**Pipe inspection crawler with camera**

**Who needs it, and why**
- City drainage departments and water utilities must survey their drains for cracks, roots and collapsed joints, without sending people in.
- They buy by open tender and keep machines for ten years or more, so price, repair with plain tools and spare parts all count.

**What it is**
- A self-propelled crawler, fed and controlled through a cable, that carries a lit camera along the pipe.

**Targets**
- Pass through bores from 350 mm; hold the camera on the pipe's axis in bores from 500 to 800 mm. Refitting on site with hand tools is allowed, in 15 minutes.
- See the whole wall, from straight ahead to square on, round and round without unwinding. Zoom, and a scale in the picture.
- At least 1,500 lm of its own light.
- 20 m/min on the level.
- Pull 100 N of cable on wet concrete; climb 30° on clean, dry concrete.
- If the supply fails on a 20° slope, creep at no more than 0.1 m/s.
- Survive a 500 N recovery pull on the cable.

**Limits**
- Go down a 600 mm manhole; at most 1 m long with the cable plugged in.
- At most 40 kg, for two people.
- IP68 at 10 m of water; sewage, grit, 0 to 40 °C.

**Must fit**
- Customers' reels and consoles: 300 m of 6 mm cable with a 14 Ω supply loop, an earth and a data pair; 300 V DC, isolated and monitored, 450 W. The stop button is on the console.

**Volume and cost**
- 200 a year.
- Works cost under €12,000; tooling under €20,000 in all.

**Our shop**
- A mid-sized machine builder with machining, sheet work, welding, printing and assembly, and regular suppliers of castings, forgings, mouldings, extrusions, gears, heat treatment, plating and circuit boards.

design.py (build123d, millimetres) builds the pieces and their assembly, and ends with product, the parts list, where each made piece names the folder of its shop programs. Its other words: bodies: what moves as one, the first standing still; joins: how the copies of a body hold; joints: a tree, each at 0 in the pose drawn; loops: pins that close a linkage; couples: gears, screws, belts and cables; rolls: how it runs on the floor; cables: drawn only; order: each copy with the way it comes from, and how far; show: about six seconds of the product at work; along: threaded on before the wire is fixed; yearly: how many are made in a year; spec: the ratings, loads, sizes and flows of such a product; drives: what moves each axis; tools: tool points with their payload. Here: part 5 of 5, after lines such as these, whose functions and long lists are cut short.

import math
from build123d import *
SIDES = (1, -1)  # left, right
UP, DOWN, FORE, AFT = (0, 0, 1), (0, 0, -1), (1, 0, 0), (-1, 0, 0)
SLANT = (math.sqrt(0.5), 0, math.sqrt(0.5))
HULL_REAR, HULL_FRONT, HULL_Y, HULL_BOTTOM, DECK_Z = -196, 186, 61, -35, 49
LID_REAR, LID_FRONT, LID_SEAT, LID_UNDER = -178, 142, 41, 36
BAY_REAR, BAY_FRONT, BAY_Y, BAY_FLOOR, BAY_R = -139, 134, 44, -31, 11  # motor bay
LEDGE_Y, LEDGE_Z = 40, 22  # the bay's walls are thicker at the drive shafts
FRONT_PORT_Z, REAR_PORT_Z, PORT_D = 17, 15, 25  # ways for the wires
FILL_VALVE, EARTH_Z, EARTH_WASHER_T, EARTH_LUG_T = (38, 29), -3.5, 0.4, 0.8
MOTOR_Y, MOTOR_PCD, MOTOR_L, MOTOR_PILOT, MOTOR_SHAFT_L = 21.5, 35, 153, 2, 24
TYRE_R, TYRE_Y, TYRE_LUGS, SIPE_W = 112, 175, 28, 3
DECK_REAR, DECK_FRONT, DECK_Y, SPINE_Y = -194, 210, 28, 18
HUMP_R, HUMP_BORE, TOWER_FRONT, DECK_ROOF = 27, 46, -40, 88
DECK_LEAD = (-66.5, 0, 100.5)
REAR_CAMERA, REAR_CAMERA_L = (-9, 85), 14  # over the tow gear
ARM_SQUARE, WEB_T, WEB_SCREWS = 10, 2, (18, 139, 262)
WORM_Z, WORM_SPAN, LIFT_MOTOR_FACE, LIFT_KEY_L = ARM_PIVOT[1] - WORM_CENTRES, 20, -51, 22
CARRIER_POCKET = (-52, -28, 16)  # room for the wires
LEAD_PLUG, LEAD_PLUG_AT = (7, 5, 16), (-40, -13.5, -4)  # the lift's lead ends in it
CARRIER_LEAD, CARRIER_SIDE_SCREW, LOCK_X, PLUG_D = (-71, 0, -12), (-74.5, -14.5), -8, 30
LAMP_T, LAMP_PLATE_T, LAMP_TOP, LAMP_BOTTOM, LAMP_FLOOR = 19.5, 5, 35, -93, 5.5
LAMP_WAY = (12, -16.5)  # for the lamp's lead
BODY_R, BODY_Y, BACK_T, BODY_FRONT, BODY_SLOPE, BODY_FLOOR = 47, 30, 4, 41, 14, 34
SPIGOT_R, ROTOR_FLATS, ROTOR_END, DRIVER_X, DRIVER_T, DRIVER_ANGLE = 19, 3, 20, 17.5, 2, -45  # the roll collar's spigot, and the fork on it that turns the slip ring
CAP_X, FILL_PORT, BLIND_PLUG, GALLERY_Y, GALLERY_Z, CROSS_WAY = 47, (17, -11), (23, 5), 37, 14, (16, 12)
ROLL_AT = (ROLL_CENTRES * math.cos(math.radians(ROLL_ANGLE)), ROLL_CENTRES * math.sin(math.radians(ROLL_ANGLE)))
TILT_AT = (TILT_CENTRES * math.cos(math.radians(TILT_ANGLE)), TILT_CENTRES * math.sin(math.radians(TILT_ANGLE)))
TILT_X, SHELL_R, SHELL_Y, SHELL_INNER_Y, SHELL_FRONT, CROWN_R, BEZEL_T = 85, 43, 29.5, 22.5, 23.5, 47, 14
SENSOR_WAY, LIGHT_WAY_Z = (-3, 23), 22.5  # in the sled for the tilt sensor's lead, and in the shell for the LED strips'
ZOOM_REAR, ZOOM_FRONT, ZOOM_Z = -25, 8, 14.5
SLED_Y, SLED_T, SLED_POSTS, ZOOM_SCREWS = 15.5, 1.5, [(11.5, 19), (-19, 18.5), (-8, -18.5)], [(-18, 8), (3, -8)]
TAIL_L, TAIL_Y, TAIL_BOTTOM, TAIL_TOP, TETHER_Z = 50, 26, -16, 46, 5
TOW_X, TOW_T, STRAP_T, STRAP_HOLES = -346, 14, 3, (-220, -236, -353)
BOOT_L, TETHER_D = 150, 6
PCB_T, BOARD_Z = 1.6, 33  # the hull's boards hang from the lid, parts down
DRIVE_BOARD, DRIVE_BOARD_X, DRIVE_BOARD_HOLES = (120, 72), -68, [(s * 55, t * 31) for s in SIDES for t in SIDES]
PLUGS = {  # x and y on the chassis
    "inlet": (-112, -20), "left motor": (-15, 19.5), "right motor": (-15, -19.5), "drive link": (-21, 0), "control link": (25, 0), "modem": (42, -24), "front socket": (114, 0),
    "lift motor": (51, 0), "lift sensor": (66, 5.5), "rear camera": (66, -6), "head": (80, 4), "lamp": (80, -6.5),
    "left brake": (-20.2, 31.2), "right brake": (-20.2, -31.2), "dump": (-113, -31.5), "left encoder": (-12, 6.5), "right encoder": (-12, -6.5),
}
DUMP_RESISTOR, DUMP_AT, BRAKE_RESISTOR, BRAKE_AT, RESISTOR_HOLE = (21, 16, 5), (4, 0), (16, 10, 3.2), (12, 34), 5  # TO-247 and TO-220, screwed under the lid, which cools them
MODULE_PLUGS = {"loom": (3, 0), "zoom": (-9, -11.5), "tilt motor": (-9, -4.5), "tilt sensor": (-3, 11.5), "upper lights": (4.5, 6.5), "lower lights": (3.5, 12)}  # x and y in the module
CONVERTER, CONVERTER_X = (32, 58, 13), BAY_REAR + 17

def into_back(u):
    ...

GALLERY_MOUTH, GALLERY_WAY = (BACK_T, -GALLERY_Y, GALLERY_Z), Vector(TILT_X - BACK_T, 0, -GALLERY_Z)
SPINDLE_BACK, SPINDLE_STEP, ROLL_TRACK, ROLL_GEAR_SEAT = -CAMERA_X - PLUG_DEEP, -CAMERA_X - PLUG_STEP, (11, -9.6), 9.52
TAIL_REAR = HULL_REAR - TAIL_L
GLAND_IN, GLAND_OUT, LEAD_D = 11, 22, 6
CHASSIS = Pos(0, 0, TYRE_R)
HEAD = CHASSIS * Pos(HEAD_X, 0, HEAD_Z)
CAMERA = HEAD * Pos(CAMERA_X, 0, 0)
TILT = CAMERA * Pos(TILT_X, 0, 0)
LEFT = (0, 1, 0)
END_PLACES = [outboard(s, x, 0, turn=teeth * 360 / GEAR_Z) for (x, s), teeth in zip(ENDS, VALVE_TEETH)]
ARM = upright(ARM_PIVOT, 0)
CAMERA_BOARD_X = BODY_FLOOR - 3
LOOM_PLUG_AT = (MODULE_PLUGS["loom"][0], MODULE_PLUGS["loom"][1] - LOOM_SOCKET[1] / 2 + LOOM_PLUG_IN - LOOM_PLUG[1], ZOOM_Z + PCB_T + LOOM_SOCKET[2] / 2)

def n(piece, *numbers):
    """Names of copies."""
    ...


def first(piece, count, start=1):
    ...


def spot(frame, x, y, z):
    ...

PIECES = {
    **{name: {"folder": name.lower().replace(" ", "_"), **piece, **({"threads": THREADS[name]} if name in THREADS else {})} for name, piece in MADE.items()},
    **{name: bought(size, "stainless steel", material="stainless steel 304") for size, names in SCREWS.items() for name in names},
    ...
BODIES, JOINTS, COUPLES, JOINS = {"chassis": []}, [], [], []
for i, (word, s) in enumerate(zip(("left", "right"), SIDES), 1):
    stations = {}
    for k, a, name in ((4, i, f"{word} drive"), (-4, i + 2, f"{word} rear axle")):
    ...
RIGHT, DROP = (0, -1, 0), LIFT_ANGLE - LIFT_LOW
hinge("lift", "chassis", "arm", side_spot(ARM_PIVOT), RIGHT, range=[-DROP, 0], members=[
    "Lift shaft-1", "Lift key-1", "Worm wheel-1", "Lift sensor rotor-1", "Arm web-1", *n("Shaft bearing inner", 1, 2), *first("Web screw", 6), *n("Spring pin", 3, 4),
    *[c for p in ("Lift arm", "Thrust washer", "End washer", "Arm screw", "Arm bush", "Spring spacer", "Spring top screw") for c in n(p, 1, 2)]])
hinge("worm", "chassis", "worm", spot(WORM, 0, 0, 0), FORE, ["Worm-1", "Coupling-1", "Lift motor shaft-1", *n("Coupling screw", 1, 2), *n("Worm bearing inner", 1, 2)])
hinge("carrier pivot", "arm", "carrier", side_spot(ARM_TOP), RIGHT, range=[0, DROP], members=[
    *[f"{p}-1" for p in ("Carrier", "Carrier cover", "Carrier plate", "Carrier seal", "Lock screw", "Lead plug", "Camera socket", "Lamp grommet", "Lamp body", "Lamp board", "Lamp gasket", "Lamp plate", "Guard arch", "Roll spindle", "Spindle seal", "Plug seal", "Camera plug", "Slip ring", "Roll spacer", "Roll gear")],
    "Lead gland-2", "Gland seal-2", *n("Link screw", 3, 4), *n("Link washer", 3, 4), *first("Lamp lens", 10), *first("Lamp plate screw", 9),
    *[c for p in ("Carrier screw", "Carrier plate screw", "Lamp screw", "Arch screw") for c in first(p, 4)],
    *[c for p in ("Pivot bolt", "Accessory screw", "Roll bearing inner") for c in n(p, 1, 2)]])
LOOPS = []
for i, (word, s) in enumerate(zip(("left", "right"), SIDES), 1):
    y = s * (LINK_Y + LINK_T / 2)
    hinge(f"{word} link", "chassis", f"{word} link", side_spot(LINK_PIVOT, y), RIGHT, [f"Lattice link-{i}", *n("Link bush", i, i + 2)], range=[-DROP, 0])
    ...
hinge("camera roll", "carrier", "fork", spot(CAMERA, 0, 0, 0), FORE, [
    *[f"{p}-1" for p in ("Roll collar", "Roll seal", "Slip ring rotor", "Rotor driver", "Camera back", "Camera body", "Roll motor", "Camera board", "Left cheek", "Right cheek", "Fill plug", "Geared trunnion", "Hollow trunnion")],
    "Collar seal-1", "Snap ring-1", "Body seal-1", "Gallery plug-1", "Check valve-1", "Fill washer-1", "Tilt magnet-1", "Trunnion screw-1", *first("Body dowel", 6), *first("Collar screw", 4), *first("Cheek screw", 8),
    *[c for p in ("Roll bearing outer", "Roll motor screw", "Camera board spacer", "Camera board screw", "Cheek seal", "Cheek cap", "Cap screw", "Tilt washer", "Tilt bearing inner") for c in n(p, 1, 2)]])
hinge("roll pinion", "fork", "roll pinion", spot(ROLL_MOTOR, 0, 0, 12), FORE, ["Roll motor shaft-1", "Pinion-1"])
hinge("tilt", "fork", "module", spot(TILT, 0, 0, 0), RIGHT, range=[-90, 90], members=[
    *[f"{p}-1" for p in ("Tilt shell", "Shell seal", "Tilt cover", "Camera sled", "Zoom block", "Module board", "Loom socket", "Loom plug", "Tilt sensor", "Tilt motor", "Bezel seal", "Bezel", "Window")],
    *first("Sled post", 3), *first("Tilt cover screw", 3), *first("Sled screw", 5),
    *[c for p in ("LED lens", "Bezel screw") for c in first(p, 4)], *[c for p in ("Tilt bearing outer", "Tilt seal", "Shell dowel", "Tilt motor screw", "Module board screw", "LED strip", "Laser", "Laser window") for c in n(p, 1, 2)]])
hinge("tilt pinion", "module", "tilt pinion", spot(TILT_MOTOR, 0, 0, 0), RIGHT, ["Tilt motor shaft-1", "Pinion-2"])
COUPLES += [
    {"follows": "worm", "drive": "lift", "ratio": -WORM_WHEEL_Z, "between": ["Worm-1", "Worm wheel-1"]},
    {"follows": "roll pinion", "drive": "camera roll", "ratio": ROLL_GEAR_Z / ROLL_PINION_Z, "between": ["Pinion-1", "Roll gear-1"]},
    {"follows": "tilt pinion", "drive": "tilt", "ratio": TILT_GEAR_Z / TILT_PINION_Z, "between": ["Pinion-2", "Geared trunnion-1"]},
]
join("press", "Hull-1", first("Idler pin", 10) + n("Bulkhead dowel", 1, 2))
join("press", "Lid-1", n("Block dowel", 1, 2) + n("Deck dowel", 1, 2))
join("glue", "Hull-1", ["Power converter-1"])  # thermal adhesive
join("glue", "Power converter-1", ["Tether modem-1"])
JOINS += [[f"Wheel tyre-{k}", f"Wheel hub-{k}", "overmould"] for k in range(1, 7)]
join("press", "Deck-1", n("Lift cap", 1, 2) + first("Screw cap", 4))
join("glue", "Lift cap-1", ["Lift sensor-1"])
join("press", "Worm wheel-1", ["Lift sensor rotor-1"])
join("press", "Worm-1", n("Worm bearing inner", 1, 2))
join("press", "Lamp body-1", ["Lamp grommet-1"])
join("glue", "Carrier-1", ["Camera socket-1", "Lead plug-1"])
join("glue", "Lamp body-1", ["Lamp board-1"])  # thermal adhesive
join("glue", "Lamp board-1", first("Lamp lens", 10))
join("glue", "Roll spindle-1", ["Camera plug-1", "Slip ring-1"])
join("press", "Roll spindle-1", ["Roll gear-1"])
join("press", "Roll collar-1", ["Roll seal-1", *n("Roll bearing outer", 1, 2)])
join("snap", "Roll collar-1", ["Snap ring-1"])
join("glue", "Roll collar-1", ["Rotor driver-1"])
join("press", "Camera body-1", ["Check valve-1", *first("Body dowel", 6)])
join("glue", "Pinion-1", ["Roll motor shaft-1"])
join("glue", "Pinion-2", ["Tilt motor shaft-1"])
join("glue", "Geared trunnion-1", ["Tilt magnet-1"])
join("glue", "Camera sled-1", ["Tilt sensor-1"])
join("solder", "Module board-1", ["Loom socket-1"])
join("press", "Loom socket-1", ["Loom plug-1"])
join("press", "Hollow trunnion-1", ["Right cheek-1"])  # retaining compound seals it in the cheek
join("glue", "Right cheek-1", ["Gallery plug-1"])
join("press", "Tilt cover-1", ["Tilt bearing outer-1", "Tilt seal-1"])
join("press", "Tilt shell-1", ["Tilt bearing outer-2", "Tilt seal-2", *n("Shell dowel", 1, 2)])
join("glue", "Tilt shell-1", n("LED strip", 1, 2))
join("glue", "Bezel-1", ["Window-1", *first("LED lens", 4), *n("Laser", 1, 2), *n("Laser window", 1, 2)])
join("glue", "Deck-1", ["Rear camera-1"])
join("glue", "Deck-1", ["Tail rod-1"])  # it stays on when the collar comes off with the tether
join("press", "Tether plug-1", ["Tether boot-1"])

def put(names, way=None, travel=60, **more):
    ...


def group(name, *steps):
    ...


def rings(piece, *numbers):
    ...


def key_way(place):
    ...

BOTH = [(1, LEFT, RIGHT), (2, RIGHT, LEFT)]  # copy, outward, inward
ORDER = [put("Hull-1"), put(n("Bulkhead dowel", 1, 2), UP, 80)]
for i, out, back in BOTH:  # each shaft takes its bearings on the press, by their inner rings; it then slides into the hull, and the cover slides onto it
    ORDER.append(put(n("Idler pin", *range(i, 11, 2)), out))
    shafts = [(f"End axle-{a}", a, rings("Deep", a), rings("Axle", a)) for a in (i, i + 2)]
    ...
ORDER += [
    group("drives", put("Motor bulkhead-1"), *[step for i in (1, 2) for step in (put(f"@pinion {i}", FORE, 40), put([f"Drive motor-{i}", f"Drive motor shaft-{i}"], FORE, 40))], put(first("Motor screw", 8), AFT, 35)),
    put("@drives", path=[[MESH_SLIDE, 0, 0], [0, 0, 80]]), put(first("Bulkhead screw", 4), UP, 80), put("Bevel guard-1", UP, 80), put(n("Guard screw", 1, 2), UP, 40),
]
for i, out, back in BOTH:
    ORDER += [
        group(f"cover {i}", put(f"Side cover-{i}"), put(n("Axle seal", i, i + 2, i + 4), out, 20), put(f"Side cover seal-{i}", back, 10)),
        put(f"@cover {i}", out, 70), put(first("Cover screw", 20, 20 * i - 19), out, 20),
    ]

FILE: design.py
ORDER += [
    put("Power converter-1", UP, 90), put("Tether modem-1", UP, 80), put("Fill valve-1", AFT, 20), put("Earth lug-1", AFT, 10), put("Earth washer-1", AFT, 10), put("Earth screw-1", AFT, 15),
    group("front socket", put("Front socket-1"), put(["Port seal-1", "Plug seal-2"], in_place="opened")), put("@front socket", FORE, 30), put(first("Socket screw", 4), FORE, 20),
    group("tether socket", put("Tether socket-1"), put("Socket seal-1", FORE, 20)),
    group("tail", put("Tail housing-1"), put("@tether socket", AFT, 20), put("Tail seal-1", FORE, 10)), put("@tail", AFT, 20), put(first("Tail screw", 4), AFT),
    group("lid", put("Lid-1"), put("Lid seal-1", DOWN, 10), put(first("Board spacer", 8), DOWN, 10), put(["Drive board-1", "Control board-1"], DOWN, 10), put(first("Board screw", 8), DOWN, 20),
          put(["Dump resistor-1", *n("Brake resistor", 1, 2)], DOWN, 15), put(["Dump resistor screw-1", *n("Brake resistor screw", 1, 2)], DOWN, 20), put(n("Deck dowel", 1, 2), UP, 15)),
    put("@lid", UP, 90), put(first("Lid screw", 10) + n("Lid tail screw", 1, 2), UP, 20),
    group("lift motor", put("Lift motor mount-1"), put(["Lift motor-1", "Lift motor shaft-1"], FORE, 30), put(first("Lift motor screw", 4), AFT, 20)),
    group("worm drive", put("Worm-1"), put(rings("Worm", 1), AFT, 10), put(rings("Worm", 2), FORE, 30), put("Worm block-1", AFT, 15), put("Worm block-2", FORE, 30), put("Coupling-1", FORE, 15), put("@lift motor", FORE, 20), put(n("Coupling screw", 1, 2), DOWN, 10)),
    put(n("Block dowel", 1, 2), UP, 15), put("@worm drive", UP, 20), put(first("Block screw", 4) + n("Mount screw", 1, 2), UP, 50),
    put("Nose-1", FORE, 30),
    *[group(f"cap {i}", put(f"Lift cap-{i}"), put(f"Cap seal-{i}", in_place="opened"), put(rings("Shaft", i), back, 15), put(f"Shaft seal-{i}", out, 15), *[put(["Lift sensor-1", "Lift sensor rotor-1"], back, 10)] * (i == 1)) for i, out, back in BOTH],
    group("lift shaft", put("Lift shaft-1"), put("Lift key-1", key_way(ARM), 10), put("Worm wheel-1", LEFT)),
    *[group(f"gland {i}", put(f"Lead gland-{i}"), put(f"Gland seal-{i}", [-s * v for v in SLANT], 20)) for i, s in enumerate(SIDES, 1)],
    group("deck", put("Deck-1"), put("@cap 1", LEFT, 30), put("@lift shaft", RIGHT, 80), put("@cap 2", RIGHT, 40), put("Deck seal-1", DOWN, 10), put("@gland 1", SLANT, 20), put("Rear camera-1", AFT, 20), put("Way plug-1", FORE, 10)),
    put("@deck", UP), put(first("Deck screw", 8), UP), put(first("Nose screw", 4), UP, 30), put(first("Screw cap", 4), UP, 10),
    group("carrier", put("Carrier-1"), put("@gland 2", [-v for v in SLANT], 30), put("Camera socket-1", FORE, 40), put("Lead plug-1", UP, 40), put("Carrier seal-1", UP, 10), put("Carrier cover-1", UP, 20), put(first("Carrier screw", 4), UP, 20),
          put("Carrier plate-1", UP, 10), put(first("Carrier plate screw", 4), UP, 15), put("Accessory screw-1", LEFT, 10), put("Accessory screw-2", RIGHT, 10)),
]
for i, out, back in BOTH:
    ORDER += [
        put(f"Deck cleat-{i}", out, 20), put(n("Cleat screw", 2 * i - 1, 2 * i), out, 20), put(f"Cleat foot screw-{i}", UP, 50),
        group(f"spring {i}", put([f"Gas spring rod-{i}", f"Gas spring tube-{i}"]), put(n("Spring pin", i, i + 2), back, 15), put(f"{('Left', 'Right')[i - 1]} spring bracket-1", out, 20), put(f"Spring foot screw-{i}", out, 15), put(f"Spring spacer-{i}", out, 10)),
        put(f"@spring {i}", out, 30), put(first("Bracket screw", 3, 3 * i - 2), out, 20),
        group(f"arm {i}", put(f"Lift arm-{i}"), put(f"Arm bush-{i}", back, 10)), put(f"Thrust washer-{i}", out, 15), put(f"@arm {i}", out, 20), put(f"End washer-{i}", out, 10), put([f"Arm screw-{i}", f"Spring top screw-{i}"], out, 20),
    ]
off_back = lambda u: [-v for v in Vector(spot(ARM, *into_back(u))) - Vector(spot(ARM, 0, 0, 0))]
ORDER += [put("Arm web-1", off_back(0), 20), *[put(n("Web screw", 2 * k + 1, 2 * k + 2), off_back(u), 15) for k, u in enumerate(WEB_SCREWS)], put("@carrier", FORE, 40)]
for i, out, back in BOTH:
    ORDER += [put(f"Pivot bolt-{i}", out, 30), group(f"link {i}", put(f"Lattice link-{i}"), put(n("Link bush", i, i + 2), back, 10)), put(n("Link washer", i, i + 2), out, 10), put(f"@link {i}", out, 20), put(n("Link screw", i, i + 2), out, 25)]
ORDER += [
    put("Lamp grommet-1", FORE, 10), put("Lamp body-1", FORE, 20), put(first("Lamp screw", 4), FORE, 30), put("Lamp board-1", FORE, 25), put(first("Lamp lens", 10), FORE, 25), put("Lamp gasket-1", FORE, 10), put("Lamp plate-1", FORE, 10),
    put(first("Lamp plate screw", 9), FORE, 15), put("Guard arch-1", UP, 10), put(first("Arch screw", 4), UP, 35),
    group("sled", put("Camera sled-1"), put("Zoom block-1", RIGHT, 10), put("Module board-1", UP, 20), put("Loom socket-1", UP, 20), put(n("Module board screw", 1, 2), UP, 20), put("Tilt sensor-1", LEFT, 10),
          put(["Tilt motor-1", "Tilt motor shaft-1"], RIGHT, 15), put(n("Sled screw", 4, 5) + n("Tilt motor screw", 1, 2), LEFT, 10), put("Pinion-2", LEFT, 10),
          put("Loom plug-1", RIGHT, 20)),  # the loom, threaded through body, cheek and trunnion, is plugged in with the sled held before the open shell
    group("tilt cover", put("Tilt cover-1"), put(rings("Tilt", 1), LEFT, 12), put("Tilt seal-1", LEFT, 10), put("Geared trunnion-1", RIGHT, 20), put("Tilt magnet-1", RIGHT, 10)),
    group("bezel", put("Bezel-1"), put("Window-1", AFT, 12), put(first("LED lens", 4) + n("Laser", 1, 2), FORE, 15), put(n("Laser window", 1, 2), FORE, 10), put("Bezel seal-1", AFT, 10)),
    group("shell", put("Tilt shell-1"), put(rings("Tilt", 2), RIGHT, 12), put("Tilt seal-2", RIGHT, 10), put(n("Shell dowel", 1, 2), LEFT, 15), put(first("Sled post", 3), LEFT),
          put(n("LED strip", 1, 2), FORE, 10), put("@bezel", FORE, 10), put(first("Bezel screw", 4), FORE, 25)),
    group("spindle", put("Roll spindle-1"), put(["Spindle seal-1", "Plug seal-1"], in_place="opened"), put(["Slip ring-1", "Slip ring rotor-1"], FORE, 30), put("Camera plug-1", AFT, 15)),
    group("roll joint", put("Roll collar-1"), put(rings("Roll", 1), FORE, 20), put("Snap ring-1", FORE, 12), put("Roll spacer-1", FORE, 12), put(rings("Roll", 2), FORE, 12),
          put("Roll seal-1", AFT, 10), put("@spindle", AFT, 40), put("Roll gear-1", FORE, 15), put("Collar seal-1", FORE, 25), put("Camera back-1", FORE, 25), put("Rotor driver-1", FORE, 20)),
    group("roll motor", put(["Roll motor-1", "Roll motor shaft-1"]), put("Pinion-1", AFT, 10)),
    group("right cheek", put("Right cheek-1"), put("Hollow trunnion-1", LEFT, 15)),
    group("camera", put("Camera body-1"), put(n("Body dowel", 1, 2), AFT, 10), put(n("Body dowel", 3, 4), LEFT, 10), put(n("Body dowel", 5, 6), RIGHT, 10), put("Check valve-1", LEFT, 10),
          put("@roll motor", AFT, 40), put(n("Roll motor screw", 1, 2), AFT, 40), put(n("Camera board spacer", 1, 2), AFT, 40), put("Camera board-1", AFT, 40), put(n("Camera board screw", 1, 2), AFT, 40),
          put("Cheek seal-2", RIGHT, 10), put("@right cheek", RIGHT, 10), put(first("Cheek screw", 4, 5), RIGHT, 15), put("Tilt washer-2", LEFT, 15), put("@shell", LEFT, 80), put("Gallery plug-1", -GALLERY_WAY.normalized(), 12),
          put("@sled", LEFT, 50), put(first("Sled screw", 3), LEFT, 20), put("Shell seal-1", LEFT, 10), put("@tilt cover", LEFT, 15), put(first("Tilt cover screw", 3), LEFT, 15), put("Tilt washer-1", LEFT, 10),
          put("Cheek seal-1", LEFT, 10), put("Left cheek-1", LEFT, 15), put(first("Cheek screw", 4), LEFT, 15), put("Trunnion screw-1", DOWN, 35), put("Fill washer-1", LEFT, 10), put("Fill plug-1", LEFT, 15),
          *[step for i, out, back in BOTH for step in (put(f"Cheek cap-{i}", out, 10), put(f"Cap screw-{i}", out, 10))],
          put("Body seal-1", AFT, 10), put("@roll joint", AFT, 60), put(first("Collar screw", 4), AFT, 25)),
    put("@camera", FORE, 60), put("Lock screw-1", UP, 35),
    put("Tether plug-1", AFT, 20), put("Tail rod-1", AFT, 15), put("Tow collar-1", AFT, 50), put("Tether boot-1", AFT, 30),
]
for i, out, back in BOTH:
    ORDER += [put(f"Side rail-{i}", out, 20), put(f"Carrying handle-{i}", out, 20), put([f"Rail screw-{i}", *n("Handle screw", 2 * i - 1, 2 * i)], out, 25)]
    ORDER += [put(f"Tow strap-{i}", out, 10), put(first("Strap screw", 3, 3 * i - 2), out, 15), put(f"Short key-{i}", FORE, 10)]
    ORDER += [put(f"Wheel key-{a}", key_way(END_PLACES[a - 1]), 10) for a in (i, i + 2)]
    for a in (i, i + 2, i + 4):  # each tyre is moulded on its hub, not pushed on
        ORDER += [group(f"small wheel {a}", put(f"Wheel hub-{a}"), put(f"Wheel tyre-{a}", out, 40)), put(f"@small wheel {a}", out, 50)]
    ORDER += [put(f"Wheel lock-{i}", out, 30), put(f"Wheel screw-{i}", out, 40)]
    for a in (i, i + 2):
        ORDER += [
            put(f"End wheel lock-{a}", out, 30),
            group(f"wheel {a}", put(f"Hub adapter-{a}"), put(first("Adapter pin", 3, 3 * a - 2), back, 15), put([f"Rim-{a}", f"Big tyre-{a}", f"Tyre valve-{a}"], out, 50),
                  put(first("Rim bolt", 4, 4 * a - 3), back, 40), put(first("Rim washer", 4, 4 * a - 3), out, 40), put(first("Rim nut", 4, 4 * a - 3), out, 40)),
            put(f"@wheel {a}", out, 40), put(f"End washer-{a + 2}", out, 90), put(f"Adapter screw-{a}", out, 100),
        ]


def run(body, frame, corners, r):
    """Points and directions of a cable along straights that are joined by bends of radius r."""
    places = [Vector(spot(frame, *p)) for p in corners]
    ways = [(b - a).normalized() for a, b in zip(places, places[1:])]
    stations = [(places[0], ways[0])]
    for corner, before, after in zip(places[1:], ways, ways[1:]):
        reach = r * math.tan(math.radians(before.get_angle(after)) / 2)
        stations += [(corner - before * reach, before), (corner + after * reach, after)]
    return [[body, [round(v, 2) for v in p], [round(v, 3) for v in way]] for p, way in [*stations, (places[-1], ways[-1])]]


def cable(d, finish, *runs):
    return {"d": d, "finish": finish, "through": [point for body, frame, corners, *r in runs for point in run(body, frame, corners, r[0] if r else 3.3 * d)]}


def slanted(point, distance, y=0.0):
    return point[0] + distance * SLANT[0], y, point[2] + distance * SLANT[2]


def plug(name, z):
    return (*PLUGS[name], z)


def module_plug(name, z):
    """A lead rises from a socket of the module board to the height z."""
    return [(*MODULE_PLUGS[name], MODULE_PLUG_Z), (*MODULE_PLUGS[name], z)]


def pair(corners):
    """Two thin wires side by side in the module."""
    return [cable(0.6, colour, (*MODULE_WIRE, [(x + 0.25 * s, y + 0.25 * s, z + 0.25 * s) for x, y, z in corners])) for s, colour in POLES]


def to_strip(t):
    return [(SHELL_FRONT - 1, 0, t * LIGHT_WAY_Z), (SHELL_FRONT + PCB_T, 0, t * 24.5)]


def deck_loop(y, z, name):
    """A lead runs to the front of the deck and back, so that the deck can be lifted to unplug it."""
    x, at = PLUGS[name]
    return [(LOOP_X, y, DECK_LANE), (LOOP_X, y, z), (x, at, z), (x, at, HATCH_PLUG_Z)]


SOCKET_X, CONVERTER_TOP, MODEM_TOP = TAIL_REAR + 12, BAY_FLOOR + CONVERTER[2], BAY_FLOOR + CONVERTER[2] + 8
PARTS_Z = BOARD_Z - PCB_T
POWER_PLUG_Z, SMALL_PLUG_Z, SIDE_PLUG_Z, HATCH_PLUG_Z = PARTS_Z - 11.5, PARTS_Z - 6.5, PARTS_Z - 2.5, BOARD_Z + 6  # the sockets' mouths; a lead runs straight for its mated plug's length
BETWEEN_MOTORS, OVER_MOTORS, WALL_LANE, DECK_LANE, LOOP_X = 13, 22, BAY_Y - 4, DECK_ROOF - 2.7, 124
CAMERA_PLUG_X, MODULE_PLUG_Z = CAMERA_BOARD_X - PCB_T - 4.4, ZOOM_Z + PCB_T + 4.3
LOOM_LANE, WIRE_LANE = -SLED_Y - 4, -SLED_Y - 2  # between the zoom block and the shell's floor
BOARD_LANE, BESIDE_BOARD, LEDGE_LANE, ENCODER_LANE = BAY_Y - 1.4, LID_UNDER - 2.5, LEDGE_Y - 3.5, 3
BOOT_END, ON_FLOOR = TOW_X - TOW_T - BOOT_L, TETHER_D / 2 - TYRE_R
HULL_WIRE = ("chassis", CHASSIS)
FORK_WIRE = ("fork", CAMERA)
MODULE_WIRE = ("module", TILT)
POLES = ((1, "red rubber"), (-1, "black rubber"))

# Supply rails
#   300 V, 1.7 A  the tether, from an isolated supply with an insulation monitor in the console; its 14 ohms drop 24 V and take 40 W. Its earth core bonds the hull
#   48 V, 10 A    the power converter, fused at 3 A on its input and limited to 11 A; on the drive board 5 A fuses for each motor and a 2 A fuse for the control board
#                 the controller holds both drive motors' joint draw to 6.9 A
#                 what the motors feed back goes into the 27 ohm dump resistor: a comparator on the drive board switches it on at 53 V and off at 52 V, 104 W
#   12 V, 3 A     step-down converter on the control board, with a fuse for each branch: lift bridge 2 A, camera head 1 A, front socket 1 A, modem 0.5 A, rear camera 0.25 A;
#                 a diode and 200 uF keep controller and modem up while a fuse clears
#   12 V, 0.2 A   step-down converter on the drive board: gate drivers and brake relays
#   0.6 A         constant-current driver on the control board, from 48 V through a 1 A fuse: the lamp's string of ten LEDs, 30 V
#   5 V, 0.1 A    regulators on the drive board and the LED strips: logic, encoders, lasers
#   3.3 V, 0.1 A  regulators on the control board and the camera board: logic and sensors
# Loads
#   drive motors, 3.2 A rated, and their encoders       H-bridges of the drive board, tripped at 4 A by comparators   motor leads, encoder leads
#   dump resistor, 2 A; brake resistors, 6 A at most    chopper and brake relays of the drive board                   resistor pairs
#   lift motor, 1 A, and its encoder                    H-bridge of the control board, limited to 1.4 A               lift motor lead
#   lift sensor and its end switches                    analogue input of the control board                           sensor lead
#   lamp, 18 W                                          current driver of the control board                           lamp pair, lift lead, lamp lead
#   roll motor and its encoder, tilt motor              H-bridges of the camera board                                 roll lead; module loom and board, tilt leads
#   tilt sensor, which reads the axis itself            analogue input of the camera board                            module loom and board, tilt sensor lead
#   zoom block, head LEDs, lasers                       camera board                                                  module loom and board, zoom, LED and laser leads
#   rear camera                                         control board                                                 rear camera lead
#   inclinometer and pressure sensor of hull and deck   on the control board
#   gravity sensor, which gives the roll angle, and pressure sensor of the camera   on the camera board
# The stop button is on the console: it opens the contactor of the 300 V rail, and so cuts every drive. The brake relays then drop and put each drive motor across its 5.6 ohm resistor; the worm holds the lift.
CABLES = [
    cable(TETHER_D, "#f08a24 rubber", (*HULL_WIRE, [(TAIL_REAR - 24, 0, TETHER_Z), (BOOT_END - 35, 0, TETHER_Z), (-600, -40, -50), (-525, -138, ON_FLOOR), (-410, -145, ON_FLOOR), (-320, -105, ON_FLOOR)], 62)),
    cable(3, "red rubber", (*HULL_WIRE, [(SOCKET_X, -3, TETHER_Z), (-222, -3, TETHER_Z), (-200, -3, 12), (-133, -3, 12), (-131, -24, 4), (-131, -24, CONVERTER_TOP)])),  # 300 V pair to the converter
    cable(1.5, "green rubber",  # earth: its loop lets the tail housing stand off while the lug is screwed on
          (*HULL_WIRE, [(SOCKET_X, 8, 2), (-227, 8, 2), (-227, 8, 34), (-213, 8, 34), (-213, 8, EARTH_Z), (-202, 3.7, EARTH_Z), (HULL_REAR - EARTH_LUG_T, 3.7, EARTH_Z)])),
    cable(2, "blue rubber", (*HULL_WIRE, [(SOCKET_X, 4, 9), (-222, 4, 9), (-200, 4, 16), (-126, 4, 16), (-126, 4, MODEM_TOP)])),  # data pair to the modem
    cable(4, "red rubber",  # 48 V to the drive board; like every lead to the lid, it has the slack to be plugged in with the lid 90 over its seat
          (*HULL_WIRE, [(-109.5, 24.5, CONVERTER_TOP), (-109.5, 24.5, -4), (-109.5, -LEDGE_LANE, -4), (-135.5, -LEDGE_LANE, 22), (-135.5, LEDGE_LANE, 22), (-111, LEDGE_LANE, 7), plug("inlet", 7), plug("inlet", POWER_PLUG_Z)], 12.5)),
    cable(2, "blue rubber",  # modem lead
          (*HULL_WIRE, [(-119, 12, MODEM_TOP), (-119, 12, 10), (-122, -LEDGE_LANE, 19), (-122, -BOARD_LANE, BESIDE_BOARD), (22, -BOARD_LANE, BESIDE_BOARD), (PLUGS["modem"][0], -BOARD_LANE, SIDE_PLUG_Z), (PLUGS["modem"][0], -30, SIDE_PLUG_Z)])),
    cable(2, "white rubber",  # pair to the dump resistor
          (*HULL_WIRE, [(PLUGS["dump"][0], -DRIVE_BOARD[1] / 2, SIDE_PLUG_Z), (PLUGS["dump"][0], -BOARD_LANE, SIDE_PLUG_Z), (-5.5, -BOARD_LANE, SIDE_PLUG_Z), (-5.5, -24, BESIDE_BOARD), (DUMP_AT[0], -14, BESIDE_BOARD), (DUMP_AT[0], -DUMP_RESISTOR[0] / 2, BESIDE_BOARD)], 6.3)),
    *[cable(1.5, "white rubber", (*HULL_WIRE, [(BRAKE_AT[0] - BRAKE_RESISTOR[0] / 2, s * BRAKE_AT[1], LID_UNDER - 1.6), (0, s * BRAKE_AT[1], LID_UNDER - 1.6), (-7.5, PLUGS[name][1], 19.6), plug(name, 19.6), plug(name, PARTS_Z - 7)], 4.7))
      for s, name in zip(SIDES, ("left brake", "right brake"))],  # pairs to the brake resistors
    *[cable(3.5, "black rubber", (*HULL_WIRE, [(121, s * 32.1, 10.6), (112, s * WALL_LANE, OVER_MOTORS), *[(x, s * y, OVER_MOTORS) for x, y in ((84, WALL_LANE), (84, 3), (58, 3), (58, WALL_LANE))],
                                               (28, s * WALL_LANE, OVER_MOTORS), (10, PLUGS[name][1], SIDE_PLUG_Z), (PLUGS[name][0] + 8, PLUGS[name][1], SIDE_PLUG_Z)]))
      for s, name in zip(SIDES, ("left motor", "right motor"))],  # motor leads, each with a bight over its motor
    *[cable(1.5, "grey rubber", (*HULL_WIRE, [(119, s * MOTOR_Y, 15), *[(x, s * y, OVER_MOTORS) for x, y in ((119, MOTOR_Y), (104, ENCODER_LANE), (104, 35), (92, 35), (92, ENCODER_LANE))],
                                              *[(x, s * ENCODER_LANE, BETWEEN_MOTORS) for x in (80, -1)], (-1, PLUGS[name][1], SIDE_PLUG_Z), (PLUGS[name][0] + 4, PLUGS[name][1], SIDE_PLUG_Z)]))
      for s, name in zip(SIDES, ("left encoder", "right encoder"))],  # encoder leads, four cores, each with a bight beside the motor lead's
    cable(3, "red rubber", (*HULL_WIRE, [plug("drive link", SMALL_PLUG_Z), plug("drive link", BETWEEN_MOTORS), plug("control link", BETWEEN_MOTORS), plug("control link", SMALL_PLUG_Z)])),  # 48 V and RS-485 between the boards
    cable(3, "black rubber",  # front loom, with a loop ahead of the motors
          (*HULL_WIRE, [plug("front socket", SMALL_PLUG_Z), plug("front socket", BETWEEN_MOTORS), (129, -2, -27), (129, 28, -27), (129, 28, FRONT_PORT_Z), (129, 0, FRONT_PORT_Z), (HULL_FRONT - 14, 0, FRONT_PORT_Z)])),
    cable(3.5, "black rubber", (*HULL_WIRE, [(LIFT_MOTOR_FACE + 76, 0, WORM_Z), plug("lift motor", WORM_Z), plug("lift motor", HATCH_PLUG_Z)])),  # lift motor lead, six cores
    cable(3, "black rubber", (*HULL_WIRE, [(-77.2, 1.2, 94.2), (-75, 1.2, DECK_LANE), *deck_loop(1.2, 62, "head")])),  # head loom
    cable(1.5, "red rubber", (*HULL_WIRE, [(-76.2, -2.2, 93.2), (-75, -2.2, DECK_LANE), *deck_loop(-2.2, 62, "lamp")])),  # lamp pair
    cable(1.5, "grey rubber", (*HULL_WIRE, [(-101, 11, DECK_LANE), (-78, 11, DECK_LANE), (-65, 6, DECK_LANE), *deck_loop(6, 70, "lift sensor")])),  # sensor lead
    cable(1.5, "black rubber", (*HULL_WIRE, [(DECK_REAR + REAR_CAMERA_L, -11, DECK_LANE), (-78, -11, DECK_LANE), (-65, -6, DECK_LANE), *deck_loop(-6, 70, "rear camera")])),  # rear camera lead
    cable(LEAD_D, "black rubber",
          (*HULL_WIRE, [slanted(DECK_LEAD, -GLAND_IN), slanted(DECK_LEAD, GLAND_OUT + 2)]),
          ("arm", ARM, [(139, 10, 0), (141, 10, 0)]),
          ("carrier", HEAD, [slanted(CARRIER_LEAD, -GLAND_OUT), slanted(CARRIER_LEAD, GLAND_IN)])),
    cable(2.5, "black rubber", ("carrier", HEAD, [slanted(CARRIER_LEAD, GLAND_IN), slanted(CARRIER_LEAD, 33), (LEAD_PLUG_AT[0], 7, 25.5), (*LEAD_PLUG_AT[:2], 25.5), (*LEAD_PLUG_AT[:2], LEAD_PLUG_AT[2] + LEAD_PLUG[2])], 7.8)),  # the lift lead's cores
    cable(2, "black rubber", ("carrier", HEAD, [(-41.5, *LEAD_PLUG_AT[1:]), (-41.5, LEAD_PLUG_AT[1], -13), (-44, 0, -13), (-42, 0, 1), (CARRIER_POCKET[1], 0, 1)])),  # to the camera socket
    cable(2, "red rubber", ("carrier", HEAD, [(-38.5, *LEAD_PLUG_AT[1:]), (-38.5, LEAD_PLUG_AT[1], LAMP_WAY[1]), (-38.5, *LAMP_WAY), (13, *LAMP_WAY), (13, LAMP_WAY[0], -60), (LAMP_FLOOR + PCB_T + 1.5, LAMP_WAY[0] - 1, -68.5), (LAMP_FLOOR + PCB_T + 1, LAMP_WAY[0] - 6, -73)])),  # lamp lead
    cable(3, "black rubber", ("carrier", CAMERA, [(SPINDLE_BACK + 10, 0, 0), (-5, 0, 0)])),  # plug to slip ring
    cable(1.5, "black rubber",  # slip ring to camera board: its loop lets the roll joint stand 60 back while it is plugged in
          (*FORK_WIRE, [(ROTOR_END, 0, 0), (25.5, 0, 0), (24, 16, -2), (22.5, 16, -14), (22, -15, -7), (18, -15, -20), (18.5, 0, -18), (CAMERA_PLUG_X, 0, -18)], 4.7)),
    cable(1, "red rubber", (*FORK_WIRE, [(CAMERA_PLUG_X, 14, 2), (18, 14, 2), (18, -10, 8), (18, -10, ROLL_AT[1]), (22.2, -10, ROLL_AT[1])])),  # roll lead
    cable(2, "black rubber",  # module loom: its loop takes the tilt's twist, and lets the sled come out
          (*FORK_WIRE, [(CAMERA_PLUG_X, -15.4, 0), (15.2, -16.5, 5), (15.2, -22, CROSS_WAY[1]), (15.2, -38.8, CROSS_WAY[1]), (TILT_X, -GALLERY_Y, 0), (TILT_X, -BODY_Y, 0)], 6.2),
          (*MODULE_WIRE, [(0, -26.5, 0), *[(x, LOOM_LANE, z) for x, z in ((0, 0), (-5, -14), (-20, -10), (-20, 6), LOOM_PLUG_AT[::2])], LOOM_PLUG_AT], 6.2)),
    cable(1, "grey rubber", (*MODULE_WIRE, [*module_plug("tilt sensor", 23.6), (SENSOR_WAY[0], 18, 23.6), (SENSOR_WAY[0], 18, 4.5)], 3.1)),  # tilt sensor lead

    cable(1, "black rubber", (*MODULE_WIRE, [*module_plug("zoom", 23.6), (-15.5, MODULE_PLUGS["zoom"][1], 23.6), (-15.5, MODULE_PLUGS["zoom"][1], ZOOM_Z)], 3.1)),  # zoom block's lead
    *pair([*module_plug("tilt motor", 23), (-3, -4.5, 23), (-3, WIRE_LANE, 23), (TILT_AT[0], WIRE_LANE, TILT_AT[1]), (TILT_AT[0], SLED_Y - 30, TILT_AT[1])]),  # tilt leads
    *pair([*module_plug("upper lights", 24), (4.5, -14, 24), (10, -14, LIGHT_WAY_Z), (10, 0, LIGHT_WAY_Z), *to_strip(1)]),  # LED leads
    *pair([*module_plug("lower lights", 25.5), (7, WIRE_LANE, 25.5), (7, WIRE_LANE, 14), (14.2, WIRE_LANE, -4), (14.2, WIRE_LANE, -LIGHT_WAY_Z), (14.2, 0, -LIGHT_WAY_Z), *to_strip(-1)]),
    *[cable(0.6, colour, (*MODULE_WIRE, [(SHELL_FRONT + PCB_T, s * 1.2, t * 28.5), (SHELL_FRONT + 3.8, s * 0.6, t * 29.8)])) for t in SIDES for s, colour in POLES],  # laser leads
]

product = {
    "name": "Pipe inspection crawler",
    "yearly": 200,
    "pieces": PIECES,
    "bodies": BODIES,
    "joins": JOINS,
    "joints": JOINTS,
    "loops": LOOPS,
    "couples": COUPLES,
    "rolls": {"along": FORE, "wheels": [["left drive", "Big tyre-1"], ["right drive", "Big tyre-2"], ["left rear axle", "Big tyre-3"], ["right rear axle", "Big tyre-4"]]},
    "drives": [
        *[{"joint": f"{word} drive", "by": [f"Drive motor-{i}", f"Drive motor shaft-{i}"], "rated": 16, "peak": 20, "speed": 318} for i, word in ((1, "left"), (2, "right"))],
        # 1.5 N m x 28 x 0.42
        {"joint": "lift", "by": ["Lift motor-1", "Lift motor shaft-1"], "rated": 17.6, "peak": 23, "speed": 4.6},
        {"joint": "camera roll", "by": ["Roll motor-1", "Roll motor shaft-1"], "rated": 0.54, "peak": 0.8, "speed": 30},
        {"joint": "tilt", "by": ["Tilt motor-1", "Tilt motor shaft-1"], "rated": 0.35, "peak": 0.6, "speed": 30},
    ],
    "tools": [{"on": "Bezel-1", "at": spot(TILT, SHELL_FRONT + BEZEL_T, 0, 0), "payload_kg": 0}],  # the camera and lamp are the whole payload
    "cables": CABLES,
    "order": ORDER,
    "show": [
        {"move": {"lift": -DROP}, "seconds": 1},
        {"move": {"roll": 300}, "light": True, "seconds": 1.5},
        {"move": {"lift": 0}, "seconds": 1},
        {"move": {"tilt": 90}, "seconds": 0.8},
        {"move": {"camera roll": 360}, "seconds": 1.8},
        {"move": {"tilt": 0, "roll": 0}, "seconds": 1.2},
    ],
    "spec": {"grams": 33000, "volts": 300, "watts": 450, "ip": 68},
}
